**Background**

Mall and park operators rent out battery ride-ons by the minute. They want one that draws a crowd: a Pachyrhinosaurus ride-on scooter with a lifelike scaled hide, steered from the saddle by a handlebar. Head and legs needn't move. An adult often rides with a child in front. Operators buy from a catalogue, a few at a time, and do simple repairs themselves.

**Goals**

- Carry 150 kg, with 1,500 N on one footrest as the rider mounts, 500 N on the neck when a child climbs on the head, and a 100 N push of a hand on the flank.
- Run for 3 hours at walking pace on a charge, with a 24 V supply and a 350 W drive.
- Go no faster than 5 km/h, and stay upright at full lock on a level floor.
- Climb a 1 in 12 ramp fully loaded, stop when the rider lets go, and stay put without power.
- Turn round in a 4.5 m aisle without reversing.
- Be soft wherever a child can fall on the animal, horns included.
- Let the operator change batteries, electronics and wheels without damage to the hide.

**Constraints**

- At most 2.2 m long, 0.75 m wide and 1.2 m high; at most 60 kg, for two people to lift.
- Smooth indoor floors and paved paths, in dry weather.
- Takes 25 mm tokens, sounds from a USB stick or memory card, and the operators' 24 V chargers with a three-pin M12 plug.
- 300 a year, as a middle-priced product: cost counts, but looks sell it.
- The maker is a themed-figure workshop with sculptors, sewing, moulding, printing, woodwork, machining, sheet metal, welding and painting. It buys castings, plastic and rubber mouldings, plating, circuit boards and standard parts from outside.

**Design reasoning**

## What the loads come to

Adding up the pieces gives 54 kg, so I size for 204 kg loaded: 2,000 N.

- **Ramp.** 2,000 N / 12 = 167 N, plus 2% rolling drag, is about 207 N. On a 60 mm wheel radius that is 12.4 N m.
- **Mounting.** 1,500 N acts 230 mm out from the middle.
- **Steering at a standstill.** 0.6 × 1,000 N × 15 mm is about 9 N m, or 37 N a hand with the hands 240 mm apart. Against the stops I allow 125 N a hand, 30 N m.

## Wheels hidden in four feet

The legs hide the wheels: 675 mm wheelbase, 360 mm front track, 400 mm rear track, 120 mm wheels. With the rider's mass 250 mm above a 730 mm saddle, the joint mass centre is some 830 mm up.

| Choice | Taken | Alternative, and why it loses |
|---|---|---|
| Layout | Four wheels: 190 mm half track / 830 mm = tips at 0.23 g | One front wheel: about 100 mm at mid-wheelbase, 0.12 g, less than a full-lock turn needs |
| Steering | Each front wheel turns on its own kingpin | A swinging axle moves each wheel 180 × sin 25° = 76 mm fore and aft; the foot hasn't that room |
| Drive | One hub motor, right rear; the same hub at the left only brakes | A solid driven axle must scrub: at full lock its wheels run on 1.15 and 1.55 m. Driving both hubs takes a second power bridge |
| Hide | Moulded foam, skinned | A fibreglass shell is hard to fall on; carving thousands of scales on each of 300 animals costs too much handwork |

The foot rims stand 20 mm off the floor. At the foot of a 1 in 12 ramp the floor rises about 15 mm under the front toes, so 5 mm is left.

## Keeping it upright in a turn

The handlebar turns ±25°, which gives 30° at the inner front wheel and 24° at the outer, on a circle of 1.35 m radius. The controller holds the driven wheel to 4 km/h, or 1.11 m/s. When that wheel is inside the turn, it makes the middle run at 1.11 × 1.35 / 1.15 = 1.30 m/s, or 4.7 km/h. That is 1.30² / 1.35 = 1.3 m/s², or 0.13 g against 0.23 g. Set to 4.5, the ride would reach 5.3 km/h and 0.16 g. Speed and lock are therefore safety settings. Two ears on the column arm meet a 16 mm pin at full lock, and a dish in the frill gives the fingers room.

Each kingpin and the column has the same turned housing, the same stem and its own pair of sealed 6004 bearings. The housing is welded by its thin waist, clear of the bearing seats in its thick ends. The arms sit on flats, so they can't slip round.

## A frame that hangs the footrests

Rails of 25 × 40 × 1.5 mm tube run at 100 mm each side, with top rails under the saddle. The footrests stand on a cross bar of 30 × 30 × 2 mm, hung from the rails.

- **Foot bar:** 1,500 N × 130 mm = 195 N m at the hanger; over 1,815 mm³ that is 107 MPa. S235 yields at 235.
- **Rail:** the near hanger pulls with 1,500 × 330 / 200 = 2,475 N. On a bare 675 mm span with hinged ends that means over 200 MPa, too near yield. Two 10 mm braces a side carry the pull up to the top rail.
- **Neck:** 500 N at 475 mm along a 38 × 1.2 mm tube. A strip from the front cross tube holds it at 280 mm, so the stress is 500 × cos 23° × 195 / 1,237 = 73 MPa. Without the strip it would be 177 MPa.
- **Rear posts:** peak drive is 19 N m / 0.06 m = 317 N at the floor, 328 mm below the rear beam: 104 N m. Welded caps keep the beam's ends square under it.
- **Seat board:** 9 mm plywood over a 175 mm gap.

## A hide that closes round the frame

Each side is moulded as head, body and rump, which keeps the moulds manageable. Where these three meet, the seams follow creases between scales. The inner leg halves are separate, since the big halves close from the sides and the wheels are already in place. The foam is mostly 16 mm thick under the scales, with a 1 mm skin of silicone in stretch cloth. The spikes are foam throughout and bend over. A foam flap some 20 mm thick, scaled like the flank and hinged on the cloth of its skin, covers the display panel.

Ribs of 10 × 1 mm tube carry the flanks. A 100 N push at mid-span gives 100 × 290 / 4 = 7.2 N m, or 125 MPa. A ring in each foot keeps the foam off the wheel.

## Pieces and processes

| Pieces | Material | Process, and what it asks |
|---|---|---|
| Rails, beams, posts, bars, braces | S235 steel | Sawn tube, welded in a jig; straight cuts and mitres, and milled notches in the front beam for the housings |
| Ribs, hoop, stays, foot rings | S235 steel | Bent tube; one radius for each piece |
| Crowns, cheeks, lugs, beam caps | S235 steel | Laser-cut flat plate |
| Bearing housings | S235 steel | Turned; seats finished before welding |
| Stems | S355 steel | Turned, flats milled |
| Steering arms | S355 steel | Laser-cut, zinc plated |
| Tray, strap, pan, lid, panels | Aluminium 5052-H32 | Laser and bend, 1.5 mm throughout |
| Handlebar; clamp halves | Aluminium 6061-T6 | Sawn tube; milled |
| Footrests | Aluminium A356 | Gravity die cast; 3° draft, 4 mm walls |
| Hide, spikes, flap | Foam | Fibreglass hand moulds, cheap enough for 300 sets a year |
| Seat board | Plywood | Sawn, drilled |

## Drive, brake and supply

The bought hub motor has a 5:1 planetary gear and gives 13 N m rated and 19 N m peak, against the 12.4 N m needed. Its spring-applied brake holds 15 N m at the wheel; the ramp asks 167 N × 0.06 m = 10 N m. With no suspension, a wheel can lose its grip over a dip, and a lone brake with it. The left rear wheel therefore has the same hub, with its brake connected and its motor not. Both brakes fall in whenever their supply is lost.

A red latching stop button on the throttle's housing cuts the supply of the bridge's gate drivers and of both brakes: the drive goes dead and the brakes fall in.

One wheel carries about 500 N on the level. Climbing shifts some 100 N more onto each rear wheel, so the drive needs a grip of 207 / 600 = 0.35. Parked facing downhill each carries only 400 N: one brake alone needs 167 / 400 = 0.42, the two together 0.21. That suits dry floors only.

Two 12 V, 20 Ah lead-acid batteries give 480 Wh, of which 85% or 408 Wh is usable. The controller releases the brakes at 24 V and then holds them at half that, 6 W for the two; at full voltage one alone takes 12. Level running so takes about 114 W, and 3 hours leave 408 / 3 − 114 = 22 W from the battery for the drag of the idle hub, the drive's losses on it included. At 4 km/h the wheel turns at 18.5 rad/s, so that drag may be 22 / 18.5 = 1.2 N m at the very most. The ramp then asks 13.6 N m, above the rated 13 but within the peak, and a grip of 227 / 600 = 0.38. Also bought are the idler wheels, bearings, rod ends, throttle, coin acceptor, cash drawer, switch and sockets.

## Leads that move

The throttle lead, which also serves the stop button, hangs in a slack loop in front of the post and enters the back just ahead of it. Each hub's lead leaves through the axle and climbs its rear post to a sealed plug. Ties keep the leads on the frame, clear of the tie rods.

## Building it and getting back in

1. Weld and paint the frame; fit bearings, stems, arms, tie rods and wheels.
2. Fit flank panels, harness and seat board.
3. Glue the two halves of the hide round the frame, then inner legs, spikes, eyes and flap; skin over the seams.
4. Lift battery pack and controller into the belly, four M6 screws each.
5. Fit handlebar and footrests. Plug in the pack last, so nothing outside it is live before.

Wheels drop out of open slots in their forks.

## Check against the brief

- **150 kg:** met for the top rails: 750 N × 675 mm / 4 = 127 N m each, or about 135 MPa over the 940 mm³ left at their screw holes. The complete ride is to be load tested.
- **Footrest, 1,500 N:** met for the foot bar with the load at the middle of the tread, 107 MPa, and at its edge, where the bar's screw holes govern: 1,500 N × 122 mm over 980 mm³ is 187 MPa, against 235. The stress in the braced rails is to be worked out for both places of the load; the casting is to be tested. An empty ride tips if that load stands more than some 28 mm outside the middle of the tread, so an attendant must steady it. Both tracks must grow by 80 mm: then a load at the tread's very edge gives 1,500 × 57 mm = 86 N m against 121. That brings the legs 40 mm further out of the flanks, so the shape of shoulders and hips, the room inside them and the steering linkage are to be worked out anew.
- **Neck, 500 N:** strength met for the tube, 73 MPa, and about 126 with the load at its tip; the thin wall of the cross tube, where the strip pulls, is still to be worked out. Stability is missed when the saddle is empty: 500 N × 442 mm = 221 N m tips the ride over its front wheels, against about 155 N m from its own weight. Children must be kept off the head of an empty ride. Hard skids, fixed to the frame in longer middle toes on the front feet, must catch it; their reach is to be worked out with the ride tipped on to them and the load at the neck's tip, their height with the foot of a ramp.
- **Hand push, 100 N:** ribs met at 125 MPa; the foam between them is to be tested.
- **24 V, 350 W:** met. **3 hours:** met if turning the idle hub takes less than 22 W from the battery, which is to be tested.
- **5 km/h:** met on the level: 4 straight ahead, and 4.7 in a right turn at full lock, where the driven wheel is the inner one. On the wider tracks that makes 4 × 1.39 / 1.15 = 4.8 km/h. Speed down a ramp is to be tested.
- **Upright at full lock:** met on the level, 0.13 against 0.23 g. A cross slope of 1 in 12 takes another 0.08 g, and a rider who leans 75 mm outward 0.07 g: either leaves next to nothing, and both together tip the ride. A sheet for the attendant, yet to be written and packed with each ride, must therefore forbid sharp turns on ramps and have riders sit upright; it must also give the two rules for an empty ride. Wider tracks make it 0.13 against 0.28 g, enough for either but not both.
- **Ramp:** torque and brakes met, though with the idle hub's drag the torque may pass the motor's rating; its heating on a long ramp and the grip are to be tested. With no suspension, the one driven wheel can still lose its grip over a dip. When the rider then lets go, the brake of the left rear wheel is there to hold the ride.
- **Stops when released:** the controller slows it and the brakes hold it; to be tested. Should throttle or controller fail, the stop button on the handlebar cuts the supply of both.
- **4.5 m aisle:** met; the beak sweeps about 3.9 m, or 4.0 on the wider tracks.
- **Soft hide:** met for the spikes, which are foam throughout, for the eyes of soft rubber, and for the display panel under its flap. How the hide takes a fall where steel tube lies close behind it is to be tested. Handlebar, footrests and the service panel stay hard. A foam flap must cover that panel too. The return button there comes within some 10 mm of the skin, and token slot and cash drawer must stay in reach, so the flap's shape and hinge are to be worked out.
- **Service:** met for batteries, controller and wheels. The display board and coin acceptor are screwed on from inside; changing them through the belly is to be tested. A steering stem needs a glued seam cut and skinned again, the price of a hide without visible joints.
- **Size:** met, 2.0 × 0.65 × 1.05 m, or 0.73 m wide on the wider tracks. **60 kg:** met as drawn, at about 54 kg. Skids, wider legs and the second flap come on top, so the changed ride is to be weighed.
- **Tokens, sounds, charger:** met by the two flank panels. The display flap closes over a memory card, or over a short USB stick that stands out no more than 11 mm; a longer stick would hold it open and mustn't stay in during rides.
- **300 a year:** the processes suit it. **Middle price:** not costed yet, which must be done before release.

The model that follows is drawn without the wider tracks, the skids and the flap over the service panel. Each keeps a rider or a child from harm, so all three must be in before it is released.

design.py (build123d, millimetres) builds the pieces and their assembly, and ends with product, the parts list, where each made piece names the folder of its shop programs. Its other words: bodies: what moves as one, the first standing still; joins: how the copies of a body hold; joints: a tree, each at 0 in the pose drawn; stops: copies that meet at the end of a range; loops: pins that close a linkage; couples: gears, screws, belts and cables; rolls: how it runs on the floor; cables: drawn only; order: each copy with the way it comes from, and how far; show: about six seconds of the product at work; along: threaded on before the wire is fixed; carries: the load of its use; yearly: how many are made in a year; spec: the ratings, loads, sizes and flows of such a product; drives: what moves each axis; tools: tool points with their payload; unit: two parts of one bought reducer or screw. Part 1 of 4:

FILE: design.py
"""Dinosaur ride-on scooter: a Pachyrhinosaurus of moulded foam on a welded chassis with one driven wheel. It faces -x; its left side is -y."""

import functools
import itertools
import math
import random
import tempfile
from bisect import bisect
from pathlib import Path

from build123d import *
from build123d import SkipClean


STANDING, HANGING = (Align.CENTER, Align.CENTER, Align.MIN), (Align.CENTER, Align.CENTER, Align.MAX)

# ---- Axes
SIDES = (-1, 1)  # left, right
WHEELBASE, FRONT_TRACK, REAR_TRACK = 675, 360, 400
FRONT_FOOT, HIND_FOOT = (0, -FRONT_TRACK / 2), (WHEELBASE, -REAR_TRACK / 2)
WHEEL_D, WHEEL_W = 120, 45
AXLE_Z = WHEEL_D / 2
COLUMN_X, BAR_Z = 74, 897
LOCK, INNER_LOCK, OUTER_LOCK = 25, 30, 24  # of the handlebar, and of the front wheels inside and outside the turn

# ---- The animal's left side; the right side mirrors it
SOLE = 20  # foot rims above the floor
# Trunk with neck and tail, and skull: x, underside, top, half width, height of the widest line, fullness (2 is an ellipse).
TRUNK = [(-480, 510, 600, 30, 550, 2), (-420, 466, 650, 62, 555, 2), (-330, 414, 690, 94, 560, 2), (-230, 366, 700, 126, 545, 2),
         (-130, 336, 702, 160, 525, 2.1), (-30, 302, 708, 196, 500, 2.2), (80, 256, 726, 224, 478, 2.3), (200, 220, 728, 246, 455, 2.4),
         (330, 214, 725, 258, 445, 2.4), (460, 226, 729, 260, 452, 2.4), (580, 236, 726, 252, 470, 2.4), (680, 254, 708, 232, 478, 2.3),
         (780, 266, 655, 192, 458, 2.2), (880, 264, 568, 140, 412, 2), (980, 258, 476, 98, 363, 2), (1100, 260, 396, 62, 328, 2),
         (1200, 268, 337, 35, 302, 2), (1262, 272, 304, 16, 288, 2)]
SKULL = [(-662, 622, 790, 22, 700, 2.2), (-648, 611, 816, 37, 740, 2.3), (-632, 598, 828, 48, 745, 2.4), (-604, 575, 842, 61, 730, 2.5), (-570, 549, 836, 74, 712, 2.5),
         (-520, 519, 824, 86, 690, 2.6), (-440, 484, 814, 108, 655, 2.7), (-370, 484, 814, 124, 650, 2.8), (-300, 540, 808, 132, 675, 2.7),
         (-200, 580, 804, 126, 695, 2.4), (-130, 610, 760, 80, 690, 2)]
# Legs and frill: z, front, back, half width, x of the widest line, fullness.
FRONT_LEG = [(0, -112, 112, 110, 0, 2.3), (70, -108, 118, 108, 0, 2.3), (140, -97, 126, 107, 8, 2.2), (210, -92, 134, 110, 18, 2.2), (280, -113, 133, 114, 12, 2.2),
             (350, -138, 130, 116, 0, 2.1), (420, -146, 130, 106, -8, 2), (490, -120, 116, 80, -4, 2), (550, -60, 76, 32, 8, 2)]
HIND_LEG = [(0, 548, 794, 120, 675, 2.4), (70, 552, 794, 118, 675, 2.4), (140, 556, 794, 114, 678, 2.3), (200, 546, 786, 114, 670, 2.2), (260, 534, 780, 114, 662, 2.2),
            (340, 526, 798, 116, 665, 2.2), (430, 524, 794, 104, 665, 2.1), (520, 546, 762, 70, 658, 2), (580, 605, 705, 24, 655, 2)]
FRILL = [(596, -366, -290, 176, -330, 4), (622, -368, -262, 204, -318, 4), (665, -340, -230, 222, -288, 4), (720, -292, -198, 228, -246, 4),
         (790, -226, -154, 224, -190, 4), (870, -156, -100, 198, -128, 4), (930, -110, -60, 152, -85, 3.5), (962, -80, -44, 100, -62, 3)]
FRILL_SWEEP = 480  # the frill curves back by y * y / FRILL_SWEEP
DISH_AT, DISH_R = (-18, -138, BAR_Z), 36  # finger room in the back of the frill, beyond the grip at full lock
# Swellings of the head: centre, half sizes, radius of the blend.
SWELLINGS = [((-512, 0, 824), (92, 66, 42), 12), ((-440, 0, 806), (70, 48, 34), 16),  # crown of the nasal boss
             ((-350, -68, 792), (60, 42, 36), 18),  # brow
             ((-358, -96, 748), (44, 28, 38), 16),  # eye bulge
             ((-378, -110, 636), (80, 44, 38), 20),  # cheek
             ((-44, -170, 924), (24, 22, 36), 14),  # rim of the frill, under the spike
             ((-38, -106, 946), (32, 36, 34), 14)]  # root of the spike
SCALE, SMALL_SCALE = 24, 19
SCALE_RISE, SCALE_CROWN = 0.3, 0.32  # a scale is a low dome: its height and its crown, as shares of its radius; the skin is faceted
# Bands of folds: the line where they start, the line where they run out, their number, how many of the last are smoothed over, how proud they stand, and how much their lengths differ.
THROAT_FOLDS = ([(-420, 12, 466), (-346, 12, 423), (-262, 12, 381), (-170, 12, 345)], [(-376, -68, 486), (-304, -93, 494), (-218, -119, 470), (-138, -128, 392)], 21, 0, 3.5, 0.14)
BELLY_FOLDS = [([(150, -100, 250), (220, -100, 234), (292, -100, 226)], [(156, -218, 344), (226, -229, 340), (298, -233, 330)], 11, 0, 3.5, 0.16),
               ([(362, -100, 229), (426, -100, 233), (490, -100, 240)], [(366, -243, 345), (428, -251, 370), (490, -252, 380)], 10, 0, 3.5, 0.16)]
BOSS_FLUTES = ([(-603, -46, 816), (-575, -64, 787), (-525, -73, 775), (-475, -77, 777), (-430, -75, 790), (-398, -58, 810), (-380, -32, 818)],
               [(-596, -34, 836), (-570, -46, 841), (-528, -55, 841), (-484, -50, 840), (-448, -38, 834), (-420, -26, 828), (-400, -14, 823)], 21, 6, 7, 0)
FOLD_DEPTH, FOLD_SECTION = 1.9, [(0, 1), (0.22, 0.3), (0.5, 0), (0.78, 0.3)]  # across one fold: share of its width, and of its depth
FOLD_PROFILE = [(0, -0.5), (0.03, 0.6), (0.18, 0.95), (0.36, 1), (0.54, 1), (0.72, 0.95), (0.88, 0.8), (1, -0.2)]  # along one: share of its length, and of its height
# Beak, as sections from the root to the tip: x and z of the ridge or keel; x, half width and z of the lip; how far the section bows forward.
UPPER_BEAK = [(-634, 806, -584, 50, 671, 8), (-652, 815, -598, 66, 669, 12), (-672, 804, -619, 63, 671, 9), (-692, 787, -640, 57, 679, 6), (-711, 765, -663, 48, 690, 3),
              (-727, 735, -688, 35, 695, 0), (-736, 705, -712, 18, 690, 0), (-738, 686, -726, 9, 680, 0), (-736, 674, -733, 3, 673, 0)]
LOWER_BEAK = [(-600, 622, -582, 48, 662, 0), (-628, 614, -598, 63, 661, -4), (-655, 618, -627, 59, 665, -2), (-681, 628, -661, 46, 681, 0), (-702, 644, -687, 32, 687, 0),
              (-713, 661, -705, 17, 684, 0), (-718, 677, -715, 5, 682, 0)]
LIP_ROLL, BEAK_FACETS, BEAK_FLUTE = 7, 20, 3  # both lips roll in to the mouth line
UPPER_FLUTES, LOWER_FLUTES = (2, 5, 8, 11, 13, 15, 17), (12,)  # counted in facets from the ridge or keel
# Horn, as sections: centre, half width and half height.
SPIKE = [((0, 0, 0), 28, 28), ((0, 0, 40), 25, 26), ((3, 0, 85), 19, 20), ((10, 0, 125), 12, 12), ((19, 0, 156), 4, 4)]
SPIKE_ROOT, SPIKE_WAY, SPIKE_BEND = (-28, -116, 964), (5, -6, 6), (3, -4, -5)
TENON_D, TENON_L = 20, 20  # a spike is foam throughout, and bends over in a hand
# Cheek horn and the frill's lowest knob, then the low scallops round its rim: root, tip, half width, half height.
KNOBS = [((-400, -116, 636), (-405, -180, 590), 44, 32), ((-268, -176, 626), (-278, -205, 563), 34, 26)]
SCALLOPS = [((-196, -196, 662), (-174, -232, 641), 32, 56), ((-138, -206, 720), (-116, -240, 708), 32, 54), ((-96, -202, 797), (-74, -236, 797), 31, 52), ((-68, -172, 868), (-54, -203, 880), 26, 44)]
KNOB_TAPER, SCALLOP_TAPER = [(0, 1), (0.22, 0.91), (0.45, 0.78), (0.63, 0.61), (0.8, 0.4), (1, 0.1)], [(-0.5, 0.7), (0, 1), (0.35, 0.92), (0.62, 0.76), (0.82, 0.55), (0.95, 0.3), (1, 0.08)]
FRONT_TOES, HIND_TOES = [(175, -35), (184, 0), (177, 33)], [(174, -37), (199, 0), (202, 28)]  # reach, and turn inward
KNUCKLE_BACK, KNUCKLE_Z, KNUCKLE = 66, 54, (40, 34, 46)
CLAW, CLAW_RATIO = [(74, 40, 30), (58, 39, 35), (44, 38, 36), (31, 35, 34), (20, 31, 29), (11, 28, 23), (5, 27, 16), (1, 26, 9), (0, 26, 4)], 1.32  # back from the tip, z, half width; height to width
EYE_AT, EYE_D, EYE_H, PUPIL_D, EYELID = (-356, -118, 748), 38, 13, 19, (25, 5.5)
PITS = [((-603, -42, 765), 7, 13), ((-276, -116, 701), 5, 11)]  # nostril and ear: middle of the floor, half sizes
WALL = 16  # foam
BULKHEADS, BULKHEAD_T = (-510, -390, -170, 980), 10  # they stand the walls of skull, neck and tail on their tubes
SADDLE_CORES, SADDLE_CORES_X, SADDLE_PITCH, SADDLE_CORE = 9, 365, 55, (30, 90, 38)  # hollows under the saddle: width, reach and height
HATCH_X, HATCH_Y = (178, 578), 116  # opening in the belly
BAY_X, BAY_Y = 95, 85  # it runs on forward, as a hand's way to pack plug, fuse and steering
# Each half is moulded as head, body and rump. The seams follow the creases between the scales, where the silicone hides them
HEAD, BODY, RUMP = range(3)
NECK_SEAM_X, NECK_SEAM_Z, NECK_SEAM_LEAN, WAIST_SEAM_X = -452, 478, 1.56, 330  # the first starts at the throat, and leans back behind the frill
SEAM_HUBS = [(-280, -24, 590), (WAIST_SEAM_X, -60, 480)]  # the glue faces run in toward these
FRONT_INSIDE, HIND_INSIDE = (-150, HATCH_X[0], 372), (515, 815, 335)  # the inner halves of the legs are mouldings of their own: from x, to x, up to z
TOES_AHEAD, TOES_TOP, INSIDE_DRAFT = 70, 180, 4  # they take the inner toes along, and widen toward the middle plane
POST_HOLE, LEAD_HOLE, LEAD_X = 29, 9, 50
PLATE_OUT, PLATE_Z, PLATE_TURN, PLATE_W, PLATE_H, PLATE_T = 126, 102, 52, 44, 100, 1  # rating plate on the left heel: out from the leg's axis, and round from the back

# ---- Frame
TUBE, BEAM, RAIL_H, TOP_H, VENT = 25, 30, 40, 30, 4
THIN_WALL, LIGHT_WALL, TUBE_WALL = 1.2, 1.5, 2
RAIL_Y, RAIL_Z, TOP_Z, BRIDGE_H, BRIDGE_Z = 100, 348, 640, 50, 493
RAIL_UNDER, RAIL_TOP, FRAME_TOP = RAIL_Z - RAIL_H / 2, RAIL_Z + RAIL_H / 2, TOP_Z + TUBE / 2
NECK_TUBE, NECK_RISE, TAIL_TUBE, TAIL_DROOP = (38, THIN_WALL, 620), 23, (30, THIN_WALL, 450), 5  # diameter, wall and length; slope
NECK_TIE_T, NECK_TIE_W, NECK_TIE_HEEL, NECK_TIE_FOOT = 3, (18, 12), 280, 68  # a strip that hangs the neck tube from the front cross tube; heel and foot are along the tube
CAP_T = 3  # a cap on each end of the rear beam keeps it square when the wheel pushes its post fore and aft
TOP_UNDER = FRAME_TOP - TOP_H
BRACE_TUBE, FRONT_BRACE, REAR_BRACE = (10, 1), (332, -45), (508, 30)  # they truss each rail against the footrest's load: x of the foot, and lean toward the tail
SEAT_X, SEAT_W, SEAT_T, SEAT_BOLTS = (105, 690), 225, 9, (150, 620)
SEAT_TOP = FRAME_TOP + SEAT_T
TRAY_NUTS, PAN_NUTS, PANEL_NUTS = (208, 341), (425, 550), (415, 459)  # rivet nuts in the rails, clear of the hangers
NUT_HOLE, NUT_HEAD = 9, 11  # countersunk M6 rivet nut: what it holds lies on the tube
SHEET, SHEET_BEND, PLATE, ARM_T = 1.5, 1.5, 4, 6
CLEAR = {3: 3.4, 4: 4.5, 5: 5.5, 6: 6.6, 8: 9, 10: 10.4}  # holes for screws
PITCH = {3: 0.5, 4: 0.7, 5: 0.8, 6: 1, 8: 1.25, 10: 1.5, 12: 1.75}
SUNK_HEAD = 13.6  # countersink for ISO 10642 M6

# ---- Armature: thin tube that carries the foam, welded to the frame
RIB_TUBE, HOOP_TUBE, STAY_TUBE, RING_TUBE = (10, 1, 30), (12, 1, 30), (14, 1, 28), (8, 1, 78)  # diameter, wall, and radius of the bends
FLANK_RIBS, FLANK_CORNERS = (200, 310, 518), [(172, FRAME_TOP - TOP_H / 2), (214, 555), (225, 455), (203, RAIL_Z)]  # x; out from the middle, and z
RUMP_RIB_X, RUMP_CORNERS = 830, [55, (128, 510), (142, 410), 105]  # likewise; the first and the last lie level with the rib's ends
SPINE_KNEE, SPINE_FOOT, SPINE_LEG = 768, 270, 140  # x of its first bend; along the tail tube, and above it
HOOP_AT, HOOP_LEAN, HOOP_W, HOOP_L = 324, 37, 150, 382  # in the frill: along the neck tube, and back from upright
RING_Z, FORE_STAY_Z, HIND_STAY_Z, FORE_STAY_TURN = 30, 245, 150, 65  # a ring in each foot keeps the foam off the wheel
BED_W, GLUE = 20, 0.1  # the foam stands in to each rib in a grooved strip

# ---- Steering and wheels
BEARING, WHEEL_BEARING = (20, 42, 12, 27), (10, 30, 9, 16.4)  # 6004 and 6200: bore, outside, width, inner ring
HOUSING_D, HOUSING_BORE, HOUSING_SEAT, HOUSING_L, HOUSING_Z, LEAD_IN = 48, 38, 41.98, 190, 206, 0.5
WAIST_D, WAIST_AT, BEARING_CORNER, SHOULDER_R = 42, (16, 22), 0.6, 0.5
FORK_GAP, MOTOR_GAP, FORK_W, FORK_EYE, CROWN_LAND, CROWN_T, CROWN_Z = 52, 96, 40, 16, 5, 6, 132
SHANK_D, SHANK_L, JOURNAL_D, SPIGOT_D, SPIGOT_HOLE = 25, HOUSING_Z - CROWN_Z, 19.98, 20.7, 21
FLATS, FLATS_L, STEM_THREAD, STEM_THREAD_L, RELIEF_D, RELIEF_W = 16, 5.5, 12, 25, 9.2, 3
SHANK_BORE, SHANK_BORE_L, STEM_WASHER, CROWN_PLAY = 13, 60, (30, 13, 6), 0.2
SPACER_OVER = 0.3  # the spacer is longer than the housing between its shoulders, so that the stem's nut clamps the inner rings and not the balls
SPACER_D, SPACER_WALL, SPACER_L, COLLAR_L = 25, 2, HOUSING_L - 2 * BEARING[2] + SPACER_OVER, 3
FLATS_AT = HOUSING_L + COLLAR_L  # from a stem's shoulder to the flats for its arm
ARM_AT = FLATS_AT + SPACER_OVER  # and to the arm, before the nut draws it down
KINGPIN_ARM, COLUMN_ARM = (64, 2), (58, 18)  # ball centres, back and across: near Ackermann, on a circle of 1.35 m radius at full lock
ARM_HUB, ARM_EYE, ARM_PLAY, BALL_HOLE = 20, 12, 0.3, 8.4
BALL_W, BALL_SPACER, EYE_REACH, TIE_ROD_L = 12, (12, 8.2, 4), 36, 125
BALL_AT = ARM_T + BALL_SPACER[2] + BALL_W / 2
ARM_Z, BALL_Z = HOUSING_Z + ARM_AT, HOUSING_Z + ARM_AT + BALL_AT
HEAD_Z = BALL_Z + BALL_AT + ARM_AT  # the column's stem hangs from here
LUG_W, LUG_BACK, LUG_PLAY = 48, COLUMN_X + 8, 0.4
STOP_D, STOP_L, STOP_OUT, STOP_EAR = 16, 104, 44, 16  # the pin stands in both lugs
HUB_D, TYRE_EDGE = 96, 8
WHEEL_SPACER, SIDE_SPACER = (16, 10.2, WHEEL_W - 2 * WHEEL_BEARING[2]), (16, 10.2, (FORK_GAP - WHEEL_W) / 2)  # outside, bore, length
MOTOR_AXLE, MOTOR_FLATS, MOTOR_AXLE_L, MOTOR_W, MOTOR_RATIO = 12, 10, 140, 88, 5
STATOR, MOTOR_BRAKE, SUN_D = (80, -10, 16), (76, -39, -15), 17  # inside the motor: diameter, from and to along the axle

# ---- Handlebar and footrests
POST_D, POST_WALL, POST_Z, POST_TOP = 25, 2, HEAD_Z + SHANK_L, BAR_Z - 13
BAR_D, BAR_WALL, BAR_L = 22.2, 2, 350  # standard grip seat
CLAMP_W, CLAMP_UP, CLAMP_DOWN, CLAMP_T, CLAMP_GAP, CLAMP_CORNER, CLAMP_EDGE, GROOVE_END = 60, 27, 48, 19, 1, 14, 4, 8
CLAMP_BOLT_Y, CLAMP_BOLT_Z, COUNTERBORE = 19, (17, -36), (9.5, 6)
PIN_D, PIN_L, PIN_HOLE, PIN_DOWN = 8, 32, 8.2, 30  # cross pin through the post, below the bar
GRIP_Y, GRIP_D, RING_D, RING_W, RUBBER_L, END_L, END_D, TWIST_BORE = 62, 32, 44, 12, 73, 38, 34, 22.6
THROTTLE_W, THROTTLE_BODY, THROTTLE_AHEAD, THROTTLE_TURN = 30, (72, 60), 8, 60
THROTTLE_SOCKET, THROTTLE_PLUG = (-28, 31, -22), (8.5, 22)  # the plug passes the lead's hole in the back
RING_NOTCHES = 20
FOOT_X, FOOT_Y, FOOT_Z = 385, 230, 225
FOOT_L, FOOT_W, FOOT_H, FOOT_R, FOOT_WALL, FOOT_SPINE, FOOT_LUG, FOOT_DRAFT = 220, 116, 15, 46, 4, 24, (40, 22), 3
FOOT_RIBS, RIB_W, RIB_H = [(36, 88, 16), (47, 88, 0), (58, 88, 18), (69, 84, 0), (80, 74, 18), (91, 54, 0)], 5, 1.5  # out from the middle, length, gap
FOOT_STUDS, FOOT_STUD_D = [(-36, 0), (0, 0), (36, 0), (0, -40)], 9
BEARER_Y, BEARER_L, FOOT_BOLT_X, FOOT_BOLT_Y = 205, 146, 50, 165  # a footrest stands on three bosses, two on the bearer and one on the foot bar
FOOT_BOSS, FOOT_PAD, FOOT_THREAD_L, KEY_WAY = 20, 7, 15.5, 18  # the screws go in through the tubes' undersides
FOOT_BOSSES = [(0, FOOT_BOLT_Y - FOOT_Y), *((side * FOOT_BOLT_X, BEARER_Y - FOOT_Y) for side in SIDES)]
FOOT_WEBS, FOOT_BAR_TOP = 2 * (FOOT_Y - BEARER_Y), FOOT_Z - FOOT_PAD  # between the two webs under the tread

# Square tubes: width, height, wall, length, and holes as place, diameter, wall (1 top, -1 underside) and countersink.
VENTED = [(0, VENT, -1, 0)]
SCREWED = [(CLEAR[8], 1, 0), (KEY_WAY, -1, 0)]
FRONT_BEAM = (BEAM, RAIL_H, LIGHT_WALL, FRONT_TRACK - BEAM, VENTED)
REAR_BEAM = (BEAM, RAIL_H, LIGHT_WALL, REAR_TRACK + 40, VENTED)
REAR_POST = (BEAM, BEAM, TUBE_WALL, RAIL_UNDER - CROWN_Z, [])
RAIL = (TUBE, RAIL_H, LIGHT_WALL, WHEELBASE - BEAM, [(x - WHEELBASE / 2, NUT_HOLE, 1 if x in PANEL_NUTS else -1, NUT_HEAD) for x in TRAY_NUTS + PAN_NUTS + PANEL_NUTS])
TOP_RAIL = (TUBE, TOP_H, LIGHT_WALL, WHEELBASE - TUBE, [(x - WHEELBASE / 2, NUT_HOLE, 1 if x in SEAT_BOLTS else -1, NUT_HEAD) for x in SEAT_BOLTS + PANEL_NUTS])
UPRIGHT = (TUBE, TUBE, THIN_WALL, FRAME_TOP - RAIL_TOP, [])
CROSS_TUBE = (TUBE, TUBE, THIN_WALL, 2 * RAIL_Y - TUBE, VENTED)
BRIDGE = (TUBE, BRIDGE_H, LIGHT_WALL, 2 * RAIL_Y - TUBE, [(60, VENT, -1, 0)])
HANGER = (TUBE, TUBE, LIGHT_WALL, RAIL_UNDER - FOOT_BAR_TOP, VENTED)
FOOT_BAR = (BEAM, BEAM, TUBE_WALL, 2 * BEARER_Y - BEAM, [(side * FOOT_BOLT_Y, *hole) for hole in SCREWED for side in SIDES])
FOOT_BEARER = (BEAM, BEAM, LIGHT_WALL, BEARER_L, [(side * FOOT_BOLT_X, *hole) for hole in SCREWED for side in SIDES])

# ---- Electrics
BATTERY, BATTERY_X, POLE_AT, POLE_H = (181, 77, 170), sum(TRAY_NUTS) / 2, (72, 22), 4  # 12 V 20 Ah block with M5 poles
PAN_Z, PAN_Y, FLANGE_Y = 240, 79, 112  # tray and pan: underside, inside half width, edge of the flanges
TRAY_L, LIP_X, LIP_W, LIP_H, NOTCH, STRAP_W, STUD_Z = 178, 92, 120, (78, 30), (40, 16), 30, 295
FUSE_AT, FUSE_TAB, PACK_PLUG_AT = (-42, -66), 30, (18, -44)  # on the tray's front lip: to the right, and down from the tray's underside
BATTERY_TOP = PAN_Z + SHEET + BATTERY[2]
PACK_PLUG, PACK_PLUG_HOLES, PACK_PLUG_LAP = (48, 36.5, 16), 19, 15  # each half of an SB50, and how far they overlap
PAN_X, BOARD_X, SPEAKER_X, SPEAKER_PITCH, GRILLE_HOLE, GRILLE = (402, 574), 452, 538, 53, 7, ((0, 1), (9, 6), (18, 12), (27, 18))
BOARD, BOARD_HOLES, BOARD_T, BOARD_SCREW, STANDOFF, SHORT_STANDOFF, STANDOFF_D, PILLAR = (92, 140), (80, 128), 1.6, 3.2, 10, 8, 4.2, 30
BOARD_Z = PAN_Z + STANDOFF
LID_Z, LID_INSIDE, LID_W, SKIRT, LID_NOTCH = BOARD_Z + BOARD_T + PILLAR, 95, 154, 35, (66, 28)  # the notches leave the plugs free for the fingers
HEAT_BLOCK, HEAT_BLOCK_AT, HEAT_BLOCK_HOLES = (56, 30, 6.5), (10, 28), 40  # under the bridge; a soft pad fills the gap to the board
# The controller's three sockets: place on the board, and size. XT60, MR60 and Micro-Fit 2 x 12
SOCKETS = {"Power": ((-22, 60), (16, 8.4, 14)), "Motor": ((12, 60), (21, 8.4, 14)), "Harness": ((0, -62), (39.6, 7.5, 10))}
PLUG_TOP, PLUG_GRIP = {"Power": 25, "Motor": 25, "Harness": 17}, 0.04  # height above the board, and how tight a plug sits
PIN_HOLES = {"Power": (4.5, 7.2, 2), "Motor": (3.8, 6.2, 3)}  # diameter, pitch and count
WHEEL_SOCKET, WHEEL_PLUG, WHEEL_PLUG_Z = (16, 40), (16, 30), 220  # in the motor's lead, on the rear post: diameter and length
TIE_W, TIE_T, TIE_HEAD = 4.8, 1.3, (8, 5.6, 7.9)  # cable ties
# Places on the two flank panels are given from the middle of each, as seen from outside.
PANEL_Y, PANEL_Z, FACE_Z = 228, RAIL_TOP, 460
TAB_Z, TAB_KNEE, PANEL_SLOPE = TOP_UNDER, 118, 23  # a panel's upper flange rises to a tab under the top rail
PANEL_TOP = TAB_Z - (PANEL_Y - TAB_KNEE) * math.tan(math.radians(PANEL_SLOPE))
DISPLAY_X, DISPLAY_W = 423, 104
WINDOW_FLOOR, WINDOW_MOUTH, WINDOW_DEPTH, WINDOW_SHIFT = (68, 80), (92, 100), 40, 6
FLAP_ROOM = 12  # between the display panel and the foam flap over it, for a short USB stick
DISPLAY_BOARD, DISPLAY_HOLES, DISPLAY_SOCKET = (90, 104), (80, 94), ((0, -44), (22.4, 5.8, 7))
READOUT_AT, READOUT, DIGIT_PITCH = (-5, 26), (38, 19, 8), 12.4
USB_AT, USB, CARD_AT, CARD = (-12, 3), (14.5, 7, 9), (-12, -16), (14, 4, 8)
USB_TABS, USB_SLOT = [(-6.57, -1.79), (0, 2.39), (6.57, -1.79)], (2.3, 1.3)  # slots for the shell of a Molex 105057
KEYS, KEY_D, KEY_HOLE = [(13, z) for z in (6, -6, -18, -30)], 3.5, 4.2
SERVICE_X, SERVICE_W, SERVICE_RIM = 420, 152, 8  # coin and charging panel in the right flank
COIN_AT, COIN_FACE, COIN_BODY, COIN_HOLES = (28, 37), (64, 124, 9), (38, 100, 98), (52, 80)
FLANGE_THREAD = 7.5  # coin acceptor and cash case are screwed on from inside the body, into blind threads
SWITCH_AT, SWITCH_HOLE, CHARGE_AT, CHARGE_HOLE = (-38, 80), (22, 28.7), (-38, 2), 16.2  # rocker switch 31 x 25, socket M12
CHARGE_FUSE_AT, CHARGE_FUSE_HOLE = (-38, 38), 12.2  # holder for a 5 x 20 fuse
CASH_AT, CASH_FACE, CASH_BODY, CASH_HOLES = (0, -55), (126, 56, 9), (100, 46, 95), 114
PANEL_SCREWS = [*((COIN_AT[0] + a * COIN_HOLES[0] / 2, COIN_AT[1] + b * COIN_HOLES[1] / 2) for a in SIDES for b in SIDES), *((a * CASH_HOLES / 2, CASH_AT[1]) for a in SIDES)]


# ---- The hide: the smooth animal, and the scales pressed into it

def plus(a, b, k=1):
    return a[0] + k * b[0], a[1] + k * b[1], a[2] + k * b[2]


def dot(a, b):
    return a[0] * b[0] + a[1] * b[1] + a[2] * b[2]


def cross(a, b):
    return a[1] * b[2] - a[2] * b[1], a[2] * b[0] - a[0] * b[2], a[0] * b[1] - a[1] * b[0]


def angle(a, b):
    return math.atan2(math.hypot(*cross(a, b)), dot(a, b))


def middle(points):
    x, y, z = zip(*points)
    return sum(x) / len(x), sum(y) / len(y), sum(z) / len(z)


def normal(ring):
    n, spokes = (0, 0, 0), [plus(p, ring[0], -1) for p in ring[1:]]
    for a, b in itertools.pairwise(spokes):
        n = plus(n, cross(a, b))
    return plus((0, 0, 0), n, 1 / (math.hypot(*n) or 1))


def mix(a, b, share):
    return a[0] + share * (b[0] - a[0]), a[1] + share * (b[1] - a[1]), a[2] + share * (b[2] - a[2])


def sides(ring):
    return list(zip(ring, ring[1:] + ring[:1]))


def block(x0, x1, y0, y1, z0, z1):
    return Solid.make_box(abs(x1 - x0), abs(y1 - y0), abs(z1 - z0), Plane((min(x0, x1), min(y0, y1), min(z0, z1))))


def polyhedron(facets):
    """The solid that these flat facets enclose. Neighbours share their corners and edges from the start, and need no sewing."""
    corners, edges = {}, {}
    for a, b in (side for facet in facets for side in sides(facet)):
        corners.setdefault(a, len(corners))
        if (b, a) not in edges:
            edges[a, b] = len(edges)
    first_corner, first_edge, first_wire = 2 * len(facets) + len(edges) + len(corners) + 2, 2 * len(facets) + len(edges) + 2, 2 * len(facets) + 2
    words = lambda *points: " ".join(repr(c) for p in points for c in p)
    way = lambda a, b: plus((0, 0, 0), plus(b, a, -1), 1 / math.dist(a, b))
    frames = [(facet[0], normal(facet), way(*facet[:2])) for facet in facets]
    lines = ["CASCADE Topology V1, (c) Matra-Datavision", "Locations 0", "Curve2ds 0", f"Curves {len(edges)}", *(f"1 {words(a, way(a, b))}" for a, b in edges),
             "Polygon3D 0", "PolygonOnTriangulations 0", f"Surfaces {len(facets)}", *(f"1 {words(at, up, x, cross(up, x))}" for at, up, x in frames),
             "Triangulations 0", f"TShapes {first_corner}", *(f"Ve\n1e-07\n{words(a)}\n0 0\n\n0101101\n*" for a in corners),
             *(f"Ed\n1e-07 1 1 0\n1 {k + 1} 0 0 {math.dist(a, b)}\n0\n\n0101000\n+{first_corner - corners[a]} 0 -{first_corner - corners[b]} 0 *" for (a, b), k in edges.items())]
    for k, facet in enumerate(facets):
        wire = (f"+{first_edge - edges[a, b]} 0" if (a, b) in edges else f"-{first_edge - edges[b, a]} 0" for a, b in sides(facet))
        lines += [f"Wi\n\n0101100\n{' '.join(wire)} *", f"Fa\n0 1e-07 {k + 1} 0\n\n0101000\n+{first_wire - 2 * k} 0 *"]
    lines += ["Sh\n\n0101100", *(f"+{face} 0" for face in range(3, first_wire, 2)), "*\nSo\n\n0100000\n+2 0 *\n+1 0\n"]
    with tempfile.TemporaryDirectory() as folder:
        Path(folder, "solid.brep").write_text("\n".join(lines))
        return import_brep(Path(folder, "solid.brep"))


def through(sections):
    """The facets of a body that runs straight from each closed section to the next."""
    facets = [[p, q, middle(end)] for end in (sections[0][::-1], sections[-1]) for p, q in sides(end)]
    for a, b in itertools.pairwise(sections):
        for (p, q), (s, r) in zip(sides(a), sides(b)):
            facets += [[p, q, r, s]] if abs(dot(normal([p, q, r]), plus(s, p, -1))) < 1e-9 else [[p, q, r], [p, r, s]]
    outward = sum(dot(facet[0], cross(p, q)) for facet in facets for p, q in sides(facet)) > 0
    return facets if outward else [facet[::-1] for facet in facets]


def curve(points, share):
    """A point on the smooth line through these, so far along it."""
    k = min(int(share * (len(points) - 1)), len(points) - 2)
    t, (b, c) = share * (len(points) - 1) - k, points[k:k + 2]
    a, d = points[k - 1] if k else mix(c, b, 2), points[k + 2] if k + 2 < len(points) else mix(b, c, 2)
    return plus(plus(mix(b, c, t * t * (3 - 2 * t)), plus(c, a, -1), t * (1 - t) ** 2 / 2), plus(d, b, -1), t * t * (t - 1) / 2)


def lofted(rows):
    """A body lofted through the rows, on curves that don't overshoot them. Gives how far a point lies outside it."""
    rates = [[(q - p) / (b[0] - a[0]) for p, q in zip(a, b)] for a, b in zip(rows, rows[1:])]
    slopes = [rates[0], *([2 * p * q / (p + q) if p * q > 0 else 0 for p, q in zip(a, b)] for a, b in zip(rates, rates[1:])), rates[-1]]
    sections = []
    for s in range(rows[0][0], rows[-1][0] + 1):
        k = min(bisect(rows, s, key=lambda r: r[0]), len(rows) - 1) - 1
        h = rows[k + 1][0] - rows[k][0]
        t = (s - rows[k][0]) / h
        sections.append([(1 + 2 * t) * (1 - t) ** 2 * a + t * (1 - t) ** 2 * h * p + t * t * (3 - 2 * t) * b + t * t * (t - 1) * h * q
                         for a, b, p, q in zip(rows[k], rows[k + 1], slopes[k], slopes[k + 1])])

    def outside(along, across, up):
        s, low, high, half, mid, n = sections[min(max(round(along - rows[0][0]), 0), len(sections) - 1)]
        tall, past = high - mid if up > mid else mid - low, max(abs(along - s) - 0.5, 0)
        r = (abs(across / half) ** n + abs((up - mid) / tall) ** n + (past / min(half, tall, 16)) ** n) ** (1 / n)
        return (r - 1) / r * math.hypot(across, up - mid, past) if r > 0.5 else -0.5 * min(half, tall)
    return outside


def oval(p, centre, size):
    r = math.hypot(*((a - c) / s for a, c, s in zip(p, centre, size))) + 1e-9
    return (r - 1) / r * math.dist(p, centre)


def blend(a, b, radius):
    """Two bodies joined, with a fillet between them."""
    return min(a, b) - max(radius - abs(a - b), 0) ** 2 / (4 * radius)


def toes():
    """Each toe's tip on the floor, and the way it points."""
    for foot, three in ((FRONT_FOOT, FRONT_TOES), (HIND_FOOT, HIND_TOES)):
        for reach, turn in three:
            way = (-math.cos(math.radians(turn)), math.sin(math.radians(turn)), 0)
            yield plus((*foot, 0), way, reach), way


PAST_SPINE, PAST_SOLE = 40, 18  # the hide runs on this far, and is trimmed


@functools.cache
def smooth_animal():
    """Trunk, legs, toes, skull, frill and swellings blended into one."""
    trunk, skull, front, hind, frill = map(lofted, (TRUNK, SKULL, FRONT_LEG, HIND_LEG, FRILL))
    knuckles = [plus(plus(tip, way, -KNUCKLE_BACK), (0, 0, KNUCKLE_Z)) for tip, way in toes()]

    def outside(p):
        x, y, z = p
        leg = front(z, y - FRONT_FOOT[1], x) if x < WHEELBASE / 2 else hind(z, y - HIND_FOOT[1], x)
        for centre in knuckles if z < 180 else ():
            leg = blend(leg, oval(p, centre, KNUCKLE), 22)
        animal = blend(trunk(x, y, z), leg, min(max(z - 260, 14) / 2.5, 70))  # a crease in the armpit, a wide blend at the shoulder
        if x < 100 and z > 400:
            head = blend(skull(x, y, z), frill(z, y, x - y * y / FRILL_SWEEP), 30)
            for centre, size, radius in SWELLINGS:
                head = blend(head, oval(p, centre, size), radius)
            animal = blend(animal, head, 14)
        return -blend(blend(-animal, z - SOLE + PAST_SOLE, 8), PAST_SPINE - y, 12)
    return outside


def scale_size(at):
    """Scales are smaller on head, toes and tail."""
    x, y, z = at
    if y > PAST_SPINE - 4 or z < SOLE - PAST_SOLE + 6:
        return 60
    if in_hatch(at):
        return 30
    return SMALL_SCALE if x < -230 or x > 950 or z < 110 else SCALE


def in_hatch(at):
    return HATCH_X[0] + SCALE < at[0] < HATCH_X[1] - SCALE and at[1] > SCALE - HATCH_Y and at[2] < RAIL_Z


def section_at(at):
    x, y, z = at
    return RUMP if x > WAIST_SEAM_X else BODY if x - y * y / FRILL_SWEEP > NECK_SEAM_X + NECK_SEAM_LEAN * (z - NECK_SEAM_Z) else HEAD


class ScalePattern:
    """Spreads scales evenly over a body. at holds their centres; ring[a][b] is the neighbour of a that comes after b."""

    def __init__(self, outside, inside, step=24):
        self.outside, self.at, self.ring, self.chance = outside, [], {}, random.Random(1)
        self.cover(inside, step)
        for spacing in (0.4, 0.6, *[0.76] * 5):
            self.space(spacing)
            self.regroup()
            self.settle()

    def link(self, *three):
        for k in range(3):
            self.ring.setdefault(three[k], {})[three[k - 2]] = three[k - 1]

    def unlink(self, *three):
        for k in range(3):
            del self.ring[three[k]][three[k - 2]]

    def around(self, a):
        return list(itertools.accumulate(range(len(self.ring[a]) - 1), lambda b, _: self.ring[a][b], initial=min(self.ring[a])))

    def pairs(self):
        """Each two neighbours, and the two that lie beside them."""
        for a, b in [(a, b) for a in self.ring for b in self.ring[a] if a < b]:
            if b in self.ring.get(a, ()):
                yield a, b, self.ring[a][b], self.ring[b][a]

    def cover(self, inside, step):
        """A first, close net, where the skin crosses a lattice."""
        depth = functools.cache(self.outside)

        @functools.cache
        def crossing(a, b):
            self.at.append(plus(a, plus(b, a, -1), min(max(depth(a) / (depth(a) - depth(b)), 0.1), 0.9)))
            return len(self.at) - 1

        while depth(plus(inside, (0, 0, step))) < 0:
            inside = plus(inside, (0, 0, step))
        cubes, seen = [inside], {inside}
        for corner in cubes:
            for way in itertools.permutations(((step, 0, 0), (0, step, 0), (0, 0, step))):
                four = list(itertools.accumulate(way, plus, initial=corner))
                inner, outer = [p for p in four if depth(p) < 0], [p for p in four if depth(p) >= 0]
                if cut := [crossing(a, b) for k, a in enumerate(inner) for b in outer[::(-1) ** k]]:
                    if dot(normal([self.at[k] for k in cut[:3]]), plus(outer[0], inner[0], -1)) < 0:
                        cut.reverse()
                    for k in range(2, len(cut)):
                        self.link(cut[0], cut[k - 1], cut[k])
                    fresh = [p for p in (plus(corner, way[0]), plus(corner, way[2], -1)) if p not in seen]
                    seen.update(fresh)
                    cubes.extend(fresh)

    def space(self, least):
        """Puts a scale between two that lie far apart, and merges two that lie close."""
        for a, b, c, d in self.pairs():
            between = mix(self.at[a], self.at[b], 0.5)
            apart = math.dist(self.at[a], self.at[b]) / scale_size(between)
            if apart > 1.4:
                self.at.append(between)
                self.unlink(a, b, c)
                self.unlink(b, a, d)
                for p, q in ((b, c), (c, a), (a, d), (d, b)):
                    self.link(p, q, len(self.at) - 1)
            elif apart < least and self.ring[a].keys() & self.ring[b].keys() == {c, d}:
                fan, self.at[a] = list(self.ring[b].items()), between
                for p, q in fan:
                    self.unlink(b, p, q)
                for p, q in fan:
                    if a not in (p, q):
                        self.link(a, p, q)
                del self.ring[b]

    def regroup(self):
        """Makes neighbours of the scales that lie nearest."""
        seen_from = lambda k, a, b: angle(plus(self.at[a], self.at[k], -1), plus(self.at[b], self.at[k], -1))
        for a, b, c, d in self.pairs():
            if d not in self.ring[c] and seen_from(c, a, b) + seen_from(d, a, b) > math.pi:
                self.unlink(a, b, c)
                self.unlink(b, a, d)
                self.link(a, d, c)
                self.link(b, c, d)

    def settle(self):
        """Moves each scale to about the middle of its neighbours, and back onto the skin."""
        for a in self.ring:
            near = [self.at[b] for b in self.around(a)]
            p, up = middle([self.at[a], *near]), normal(near)
            p = plus(p, plus(self.chance.choice(near), p, -1), self.chance.uniform(0, 0.2))
            for _ in range(2):
                p = plus(p, up, -0.8 * min(max(self.outside(p), -6), 6))
            self.at[a] = p

    def facets(self, bare):
        """The skin of each section. No two scales are quite of a size. Where the skin is bare, it stays smooth."""
        pull, skins = {a: self.chance.uniform(0.65, 1.35) for a in self.ring}, ([], [], [])
        fork = functools.cache(lambda three: tuple(sum(self.at[k][i] * pull[k] for k in three) / sum(pull[k] for k in three) for i in range(3)))
        for a in self.ring:
            rim = [fork(tuple(sorted((a, b, self.ring[a][b])))) for b in self.around(a)]
            skins[section_at(self.at[a])].extend([[p, q, middle(rim)] for p, q in sides(rim)] if bare(rim) else scale_facets(rim))
        return skins


def with_glue_faces(skin):
    """Closes a section's skin at its seams."""
    edges = dict.fromkeys(side for facet in skin for side in sides(facet))
    return [*skin, *([q, p, min(SEAM_HUBS, key=lambda hub: abs(hub[0] - p[0]))] for p, q in edges if (q, p) not in edges)]


def scale_facets(rim):
    """One scale: it swells from the crease all round it to a small crown."""
    centre, up = middle(rim), normal(rim)
    radius = len(rim) / sum(1 / math.dist(mix(p, q, 0.5), centre) for p, q in sides(rim))
    lows = [dot(plus(p, centre, -1), up) for p in rim]
    height = max(SCALE_RISE * radius, SCALE_RISE * radius / 3 + max(lows))
    peak = height / (1 - SCALE_CROWN)
    crown = [mix(p, plus(centre, up, peak), (height - low) / (peak - low)) for p, low in zip(rim, lows)]
    return [crown, *([p, q, r, s] for (p, q), (s, r) in zip(sides(rim), sides(crown)))]


def on_skin(p):
    """The nearest point of the smooth animal, and the way that it faces there."""
    outside = smooth_animal()
    for _ in range(3):
        slope = [(outside(plus(p, axis)) - outside(plus(p, axis, -1))) / 6 for axis in ((3, 0, 0), (0, 3, 0), (0, 0, 3))]
        p = plus(p, slope, -outside(p) / dot(slope, slope))
    return p, plus((0, 0, 0), slope, 1 / math.hypot(*slope))


def folds(starts, ends, count, plain, height, ragged):
    """A band of rounded folds that lie side by side on the skin, and sink into it at their ends. Gives its sections, one along each crease and crest, and one between."""
    chance, creases = random.Random(count), []
    for k in range(count + 1):
        length, sway = 1 - ragged * chance.random(), chance.uniform(0, math.tau)
        shares = [(min(max((k + ragged * math.sin(sway + 7 * along)) / count, 0), 1), length * along) for along, _ in FOLD_PROFILE]
        creases.append([on_skin(mix(curve(starts, share), curve(ends, share), along)) for share, along in shares])
    sections = []
    for k, across, sunk in [*((k, *step) for k in range(count) for step in FOLD_SECTION), (count - 1, 1, 1)]:
        fade, depth = min((k + across) / 1.5, (count - k - across) / max(plain / 2, 1.5), 1), FOLD_DEPTH * sunk * (k + across <= count - plain)
        places = [(mix(p, q, across), mix(u, v, across)) for (p, u), (q, v) in zip(creases[k], creases[k + 1])]
        section = [plus(p, up, height * min(rise, fade * (rise + 0.2) - 0.2) - depth) for (p, up), (_, rise) in zip(places, FOLD_PROFILE)]
        sections.append([*section, plus(mix(section[0], section[-1], 0.5), places[len(places) // 2][1], -WALL)])
    return sections


def beak(rows, flutes):
    """The left half of a beak, from just past its ridge round to the lip. Gives its sections."""
    sections = []
    for ridge_x, ridge_z, lip_x, half, lip_z, bow in rows:
        ridge, lip, section = (ridge_x, 0, ridge_z), (lip_x, 0, lip_z), []
        for k in range(-1, BEAK_FACETS + 1):
            turn, flute = math.pi / 2 * (k + 0.5) / (BEAK_FACETS + 0.5), min(BEAK_FLUTE, half / 16) * (k in flutes)
            rise, out = (1 - flute / math.dist(lip, ridge)) * math.cos(turn), (half - flute) * math.sin(turn)
            section.append(plus(mix(lip, ridge, rise), (-bow * math.sin(math.pi * math.cos(turn)), -out, 0)))
        under = mix(lip, ridge, -min(LIP_ROLL / math.dist(lip, ridge), 0.3))
        sections.append([*section, plus(mix(lip, under, 0.55), (0, -0.96 * half, 0)), plus(under, (0, -0.84 * half, 0)), plus(under, (0, 0.1 * half, 0))])
    steps = 2 * (len(rows) - 1)
    return [[curve(line, k / steps) for line in zip(*sections)] for k in range(steps + 1)]


def horn(rows, ribs, depth):
    """Fluted oval sections, each square to the line through their centres, or to a way of its own."""
    line = [Vector(r[0]) for r in rows]
    across = Vector(0, 0, 1).cross(line[-1] - line[0]) if line[-1].Y else Vector(0, 1, 0)
    turns = [(math.pi * (j + 0.5) / ribs, 1 - depth * (j % 2)) for j in range(2 * ribs)]
    sections = []
    for k, (centre, wide, high, *way) in enumerate(rows):
        along = Vector(*way) if way else line[min(k + 1, len(line) - 1)] - line[max(k - 1, 0)]
        plane = Plane(centre, along.cross(across).cross(along), along)
        sections.append([tuple(plane.from_local_coords((wide * r * math.cos(t), high * r * math.sin(t)))) for t, r in turns])
    return sections


@functools.cache
def sculpture():
    """For each section, the facets of the bodies that make up its hide: the scaled skin, then its folds, nasal boss, beak, knobs, claws and eyelid."""
    bands = [folds(*band) for band in (THROAT_FOLDS, *BELLY_FOLDS, BOSS_FLUTES)]
    knobs = [horn([(mix(root, tip, t), wide * r, high * r) for t, r in taper], 12, depth)
             for kind, taper, depth in ((KNOBS, KNOB_TAPER, 0.08), (SCALLOPS, SCALLOP_TAPER, 0.07)) for root, tip, wide, high in kind]
    claws = [horn([(plus(plus(tip, way, -back), (0, 0, z)), wide, CLAW_RATIO * wide, way) for back, z, wide in CLAW], 12, 0) for tip, way in toes()]
    lid = horn([(plus(EYE_AT, (0, y, 0)), r, r) for y, r in ((3, EYELID[0] + 2 * EYELID[1]), (-2 * EYELID[1] - 1, EYELID[0] - 2))], 18, 0)
    crests = [mix(p, q, share) for band in bands for section in band[4:-4:2] for p, q in itertools.pairwise(section[1:-2]) for share in (0.5, 1)]

    def bare(rim):
        centre = middle(rim)
        return min(p[1] for p in rim) > 1 or max(p[2] for p in rim) < SOLE - 4 or in_hatch(centre) or any(math.dist(centre, p) < 11 for p in crests)
    skins = ScalePattern(smooth_animal(), (300, -40, 500)).facets(bare)
    features = [*bands, beak(UPPER_BEAK, UPPER_FLUTES), beak(LOWER_BEAK, LOWER_FLUTES), *knobs, *claws, lid]
    return [[with_glue_faces(skin), *(through(rows) for rows in features if section_at(middle(rows[len(rows) // 2])) == section)] for section, skin in enumerate(skins)]


def spike_seat(side=-1):
    flip = lambda v: Vector(v[0], -side * v[1], v[2])
    way = flip(SPIKE_WAY)
    return Plane(flip(SPIKE_ROOT), way.cross(flip(SPIKE_BEND)).cross(way), way)


def face_pockets():
    """Eye socket, nostril, ear, the flat seat of the spike, and the dish for the grip."""
    with BuildPart() as pockets:
        with BuildSketch(Plane(EYE_AT, (1, 0, 0), (0, -1, 0))):
            Circle(EYE_D / 2 + 0.2)
        extrude(amount=30)
        for at, wide, high in PITS:
            with BuildSketch(Plane(at, (1, 0, 0), (0, -1, 0))):
                Ellipse(wide, high, rotation=10)
            extrude(amount=36)
        with BuildSketch(spike_seat()):
            Circle(SPIKE[0][1] + 14)
        extrude(amount=40)
        with Locations(DISH_AT):
            Sphere(DISH_R)
    return pockets.solids()


@functools.cache
def hide(section):
    """One section of the animal's left half, solid and untrimmed."""
    skin, *features = map(polyhedron, sculpture()[section])
    with SkipClean():
        return skin.fuse(*features)


# ---- The foam pieces

NECK = Plane((-TUBE / 2, 0, BRIDGE_Z), (-math.cos(math.radians(NECK_RISE)), 0, math.sin(math.radians(NECK_RISE))), (math.sin(math.radians(NECK_RISE)), 0, math.cos(math.radians(NECK_RISE))))
TAIL = Plane((WHEELBASE + BEAM / 2, 0, RAIL_Z), (math.cos(math.radians(TAIL_DROOP)), 0, -math.sin(math.radians(TAIL_DROOP))), (math.sin(math.radians(TAIL_DROOP)), 0, math.cos(math.radians(TAIL_DROOP))))
CORE_BACK = 6  # the hollows run this far past the middle plane

# Bent tubes: diameter, wall, radius of the bends, and the corners of the centre line in a plane.
HOOP = Plane(NECK.from_local_coords((HOOP_AT, 0, 0)), (0, 1, 0), (math.cos(math.radians(HOOP_LEAN)), 0, -math.sin(math.radians(HOOP_LEAN))))
FRILL_HOOP = (*HOOP_TUBE, [(x / 2, y) for x, y in ((NECK_TUBE[0], 0), (HOOP_W, 0), (HOOP_W, HOOP_L), (-HOOP_W, HOOP_L), (-HOOP_W, 0), (-NECK_TUBE[0], 0))])
FLANK_RIB = (*RIB_TUBE, [(RAIL_Y + TUBE / 2, FLANK_CORNERS[0][1]), *FLANK_CORNERS, (RAIL_Y + TUBE / 2, RAIL_Z)])
SPINE_BEND, SPINE_END = (tuple(TAIL.from_local_coords((SPINE_FOOT, 0, up)))[::2] for up in (SPINE_LEG, TAIL_TUBE[0] / 2))
RUMP_SPINE = (*HOOP_TUBE, [(WHEELBASE + TUBE / 2, TOP_Z), (SPINE_KNEE, TOP_Z), SPINE_BEND, SPINE_END])
RUMP_TOP = TOP_Z + (SPINE_BEND[1] - TOP_Z) * (RUMP_RIB_X - SPINE_KNEE) / (SPINE_BEND[0] - SPINE_KNEE)
RUMP_FOOT = RAIL_Z - (RUMP_RIB_X - TAIL.origin.X) * math.tan(math.radians(TAIL_DROOP))
RUMP_RIB = (*RIB_TUBE, [(HOOP_TUBE[0] / 2, RUMP_TOP), (RUMP_CORNERS[0], RUMP_TOP), *RUMP_CORNERS[1:3], (RUMP_CORNERS[3], RUMP_FOOT), (TAIL_TUBE[0] / 2, RUMP_FOOT)])
RING_R, RING_TOP = RING_TUBE[2], RING_Z + RING_TUBE[0] / 2
FORE_STAY, HIND_STAY = ((*STAY_TUBE, [(root / 2, z), (RING_R, z), (RING_R, RING_TOP)]) for root, z in ((WAIST_D, FORE_STAY_Z), (BEAM, HIND_STAY_Z)))


def upright_plane(x, y, turn):
    """Its x points so many degrees round from the tail, and its y up."""
    return Location((x, y, 0), (0, 0, turn)) * Plane.XZ.location

def bent_tube(d, wall, radius, corners):
    with BuildPart() as tube:
        with BuildLine() as line:
            FilletPolyline(*corners, radius=radius)
        with BuildSketch(Plane(corners[0], z_dir=Vector(corners[1]) - corners[0])):
            Circle(d / 2)
            if wall:
                Circle(d / 2 - wall, mode=Mode.SUBTRACT)
        sweep(path=line.wire())
    return tube.part


def bed(radius, corners, width):
    """The foam between the wall and a rib's centre line, from the first bend to the last."""
    with BuildPart() as strip:
        with BuildSketch():
            with BuildLine():
                FilletPolyline(*corners[1:-1], radius=radius) if len(corners) > 4 else Line(*corners[1:-1])
                offset(amount=3 * WALL, side=Side.LEFT)
            make_face()
        extrude(amount=width / 2, both=True)
    return strip.part


def ankle():
    """The room that is left in a foot's rim: the ring lies in a rebate."""
    r = RING_TUBE[0] / 2 + GLUE
    with BuildPart() as inside:
        with BuildSketch(Plane.XZ):
            with BuildLine():
                Polyline((RING_R, RING_Z - r), (RING_R, 0), (0, 0), (0, RING_TOP), (RING_R + r, RING_TOP), (RING_R + r, RING_Z))
                RadiusArc((RING_R + r, RING_Z), (RING_R, RING_Z - r), r)
            make_face()
        revolve(axis=Axis.Z)
    return inside.part


def frill_slit():
    """The frill slides over its hoop from the side."""
    d, _, radius = HOOP_TUBE
    r = d / 2 + GLUE
    with BuildPart() as slit:
        with BuildSketch():
            with Locations((0, HOOP_L / 2)):
                RectangleRounded(HOOP_W + 2 * r, HOOP_L + 2 * r, radius + r)
        extrude(amount=r, both=True)
        fillet(slit.edges().filter_by(Axis.Z, reverse=True), d / 2)
        split(bisect_by=Plane.YZ.offset(CORE_BACK), keep=Keep.BOTTOM)
    return HOOP.location * slit.part


def bow(low, high, half, mid, n, wall):
    """Half a section, one wall inside the skin: (out from its middle line, along that line), from the high end to the low."""
    turns = [k * math.pi / 10 for k in range(11)]
    full = lambda v: math.copysign(abs(round(v, 9)) ** (2 / n), v)
    return [((half - wall) * full(math.sin(t)), mid + full(math.cos(t)) * (high - mid - wall if t < math.pi / 2 else mid - low - wall)) for t in turns]


def room(sections):
    return polyhedron(through(sections))


def body_room(rows):
    return room([[(x, -y if y else CORE_BACK, z) for y, z in bow(*row, WALL)] for x, *row in rows])


def leg_room(rows, foot):
    """The wheel's room: round in the leg, and open to the trunk above the crotch."""
    sections = []
    for z, *row in rows:
        half = bow(*row, WALL)
        sections.append([(x, foot[1] - y, z) for y, x in half] + [(x, foot[1] + y, z) for y, x in half[-2:0:-1]])
    return room(sections)


def leg_insides(seam=0):
    """The regions of the two inner leg halves: up to the leg's middle plane, with the toes and the crotch."""
    regions = []
    for foot, (x0, x1, top) in ((FRONT_FOOT, FRONT_INSIDE), (HIND_FOOT, HIND_INSIDE)):
        x0, x1, top, knee, low = x0 - seam, x1 + seam, top + seam, TOES_TOP + seam, -SOLE - seam
        middle_plane = Plane.XZ.offset(seam - foot[1])
        with BuildPart() as region:
            with BuildSketch(middle_plane):
                Polygon((x0 - TOES_AHEAD, low), (x1, low), (x1, top), (x0, top), (x0, knee), (x0 - TOES_AHEAD, knee), align=None)
            extrude(amount=foot[1] - CORE_BACK - 2 * seam)
            draft(region.faces().filter_by(Plane.XZ, reverse=True), middle_plane, INSIDE_DRAFT)
        regions.append(region.solid())
    return regions


def leg_opening(rows, foot, top):
    """Shoulder and hip open inward."""
    with BuildPart() as opening:
        with BuildSketch(Plane.XZ.offset(-foot[1])):
            Polygon(*[(low + WALL, z) for z, low, *_ in rows[::-1]], *[(high - WALL, z) for z, _, high, *_ in rows], align=None)
            with Locations((foot[0], top)):
                Rectangle(400, 400, align=(Align.CENTER, Align.MIN), mode=Mode.INTERSECT)
        extrude(amount=foot[1] - CORE_BACK)
    return opening.part


def belly_opening(x0, x1, half):
    """Its ends have draft, and widen upward."""
    low = FOOT_Z - 40
    lean = (RAIL_Z - low) * math.tan(math.radians(INSIDE_DRAFT))
    with BuildPart() as opening:
        with BuildSketch(Plane.XZ.offset(-CORE_BACK)):
            Polygon((x0, low), (x1, low), (x1 + lean, RAIL_Z), (x0 - lean, RAIL_Z), align=None)
        extrude(amount=CORE_BACK + half)
    return opening.part


def saddle_cores():
    """The saddle is cored like a seat cushion."""
    with BuildPart() as cores:
        with BuildSketch(Plane.XZ.offset(-CORE_BACK)):
            with Locations((SADDLE_CORES_X, SEAT_TOP)), GridLocations(SADDLE_PITCH, 0, SADDLE_CORES, 1):
                SlotOverall(2 * SADDLE_CORE[2], SADDLE_CORE[0], rotation=90)
        extrude(amount=CORE_BACK + SADDLE_CORE[1])
    return cores.solids()


@functools.cache
def hollow():
    """All the room inside the left half: for frame, armature, wheels, panel and column, and the hatch in the belly."""
    frame_x, panel_x = (-BEAM / 2 - 2, SEAT_X[1] + 2), (SERVICE_X - SERVICE_W / 2 - 4, SERVICE_X + SERVICE_W / 2 + 4)
    ribs = [*((upright_plane(x, 0, -90), FLANK_RIB, BED_W) for x in FLANK_RIBS), (upright_plane(RUMP_RIB_X, 0, -90), RUMP_RIB, BED_W), (Plane.XZ.location, RUMP_SPINE, SEAT_W)]
    feet = [Pos(foot) for foot in (FRONT_FOOT, HIND_FOOT)]
    with BuildPart() as inside:
        add([body_room(TRUNK[1:16]), body_room(SKULL[4:10]), leg_room(FRONT_LEG, FRONT_FOOT), leg_room(HIND_LEG, HIND_FOOT),
             leg_opening(FRONT_LEG, FRONT_FOOT, FRONT_INSIDE[2]), leg_opening(HIND_LEG, HIND_FOOT, HIND_INSIDE[2]),
             block(*frame_x, -SEAT_W / 2 - 3, CORE_BACK, RAIL_UNDER - 2, SEAT_TOP), block(frame_x[0], -frame_x[0], FRONT_FOOT[1], CORE_BACK, RAIL_UNDER - 2, ARM_Z),
             block(*panel_x, -PANEL_Y, CORE_BACK, PANEL_Z - 4, PANEL_TOP + 4)], clean=False)
        add([block(*panel_x, -PANEL_Y, -300, PANEL_Z - 4, PANEL_TOP + 4),  # flat behind the panel
             block(*frame_x, -PANEL_Y, 50, SEAT_TOP, 800),  # the saddle lies on the seat board
             *(block(x - BULKHEAD_T / 2, x + BULKHEAD_T / 2, -200, 50, 240, 830) for x in BULKHEADS),
             *(place * bed(*tube[2:], width) for place, tube, width in ribs), *(foot * Solid.make_cylinder(2 * RING_R, RING_TOP) for foot in feet)], clean=False, mode=Mode.SUBTRACT)
        add([*saddle_cores(), belly_opening(*HATCH_X, HATCH_Y), belly_opening(BAY_X, HATCH_X[0], BAY_Y), frill_slit(),
             *(place * bent_tube(d + 2 * GLUE, 0, radius, corners) for place, (d, _, radius, corners), _ in ribs), *(foot * ankle() for foot in feet),
             *(Pos(x, 0, TOP_Z) * Solid.make_cylinder(d / 2, 120) for x, d in ((COLUMN_X, POST_HOLE), (LEAD_X, LEAD_HOLE))),
             *(Solid.make_cylinder(d / 2 + GLUE, length + 2, Plane(way.origin, z_dir=way.x_dir)) for way, (d, _, length) in ((NECK, NECK_TUBE), (TAIL, TAIL_TUBE)))])
    return inside.solid()


def spike_socket():
    radius, floor = TENON_D / 2 + GLUE, -TENON_L - 1
    with BuildPart() as hole:
        with BuildSketch(Plane.XZ):
            Polygon((0, floor - 0.6 * radius), (radius, floor), (radius, 1), (0, 1), align=None)
        revolve(axis=Axis.Z)
    return spike_seat().location * hole.solid()


def display_window():
    """The recess in the left flank; it flares outward."""
    with BuildPart() as window:
        for out, shift, size in ((0, 0, WINDOW_FLOOR), (WINDOW_DEPTH, WINDOW_SHIFT, WINDOW_MOUTH)):
            with BuildSketch(Plane.XZ.offset(PANEL_Y + out)):
                with Locations((DISPLAY_X - shift, FACE_Z)):
                    Rectangle(*size)
        loft(ruled=True)
    return window.solid()


def service_window():
    """The opening in the right flank, drawn on the left half."""
    half = SERVICE_W / 2 - SERVICE_RIM
    return block(SERVICE_X - half, SERVICE_X + half, -PANEL_Y, -300, PANEL_Z - 1, PANEL_TOP - SERVICE_RIM)
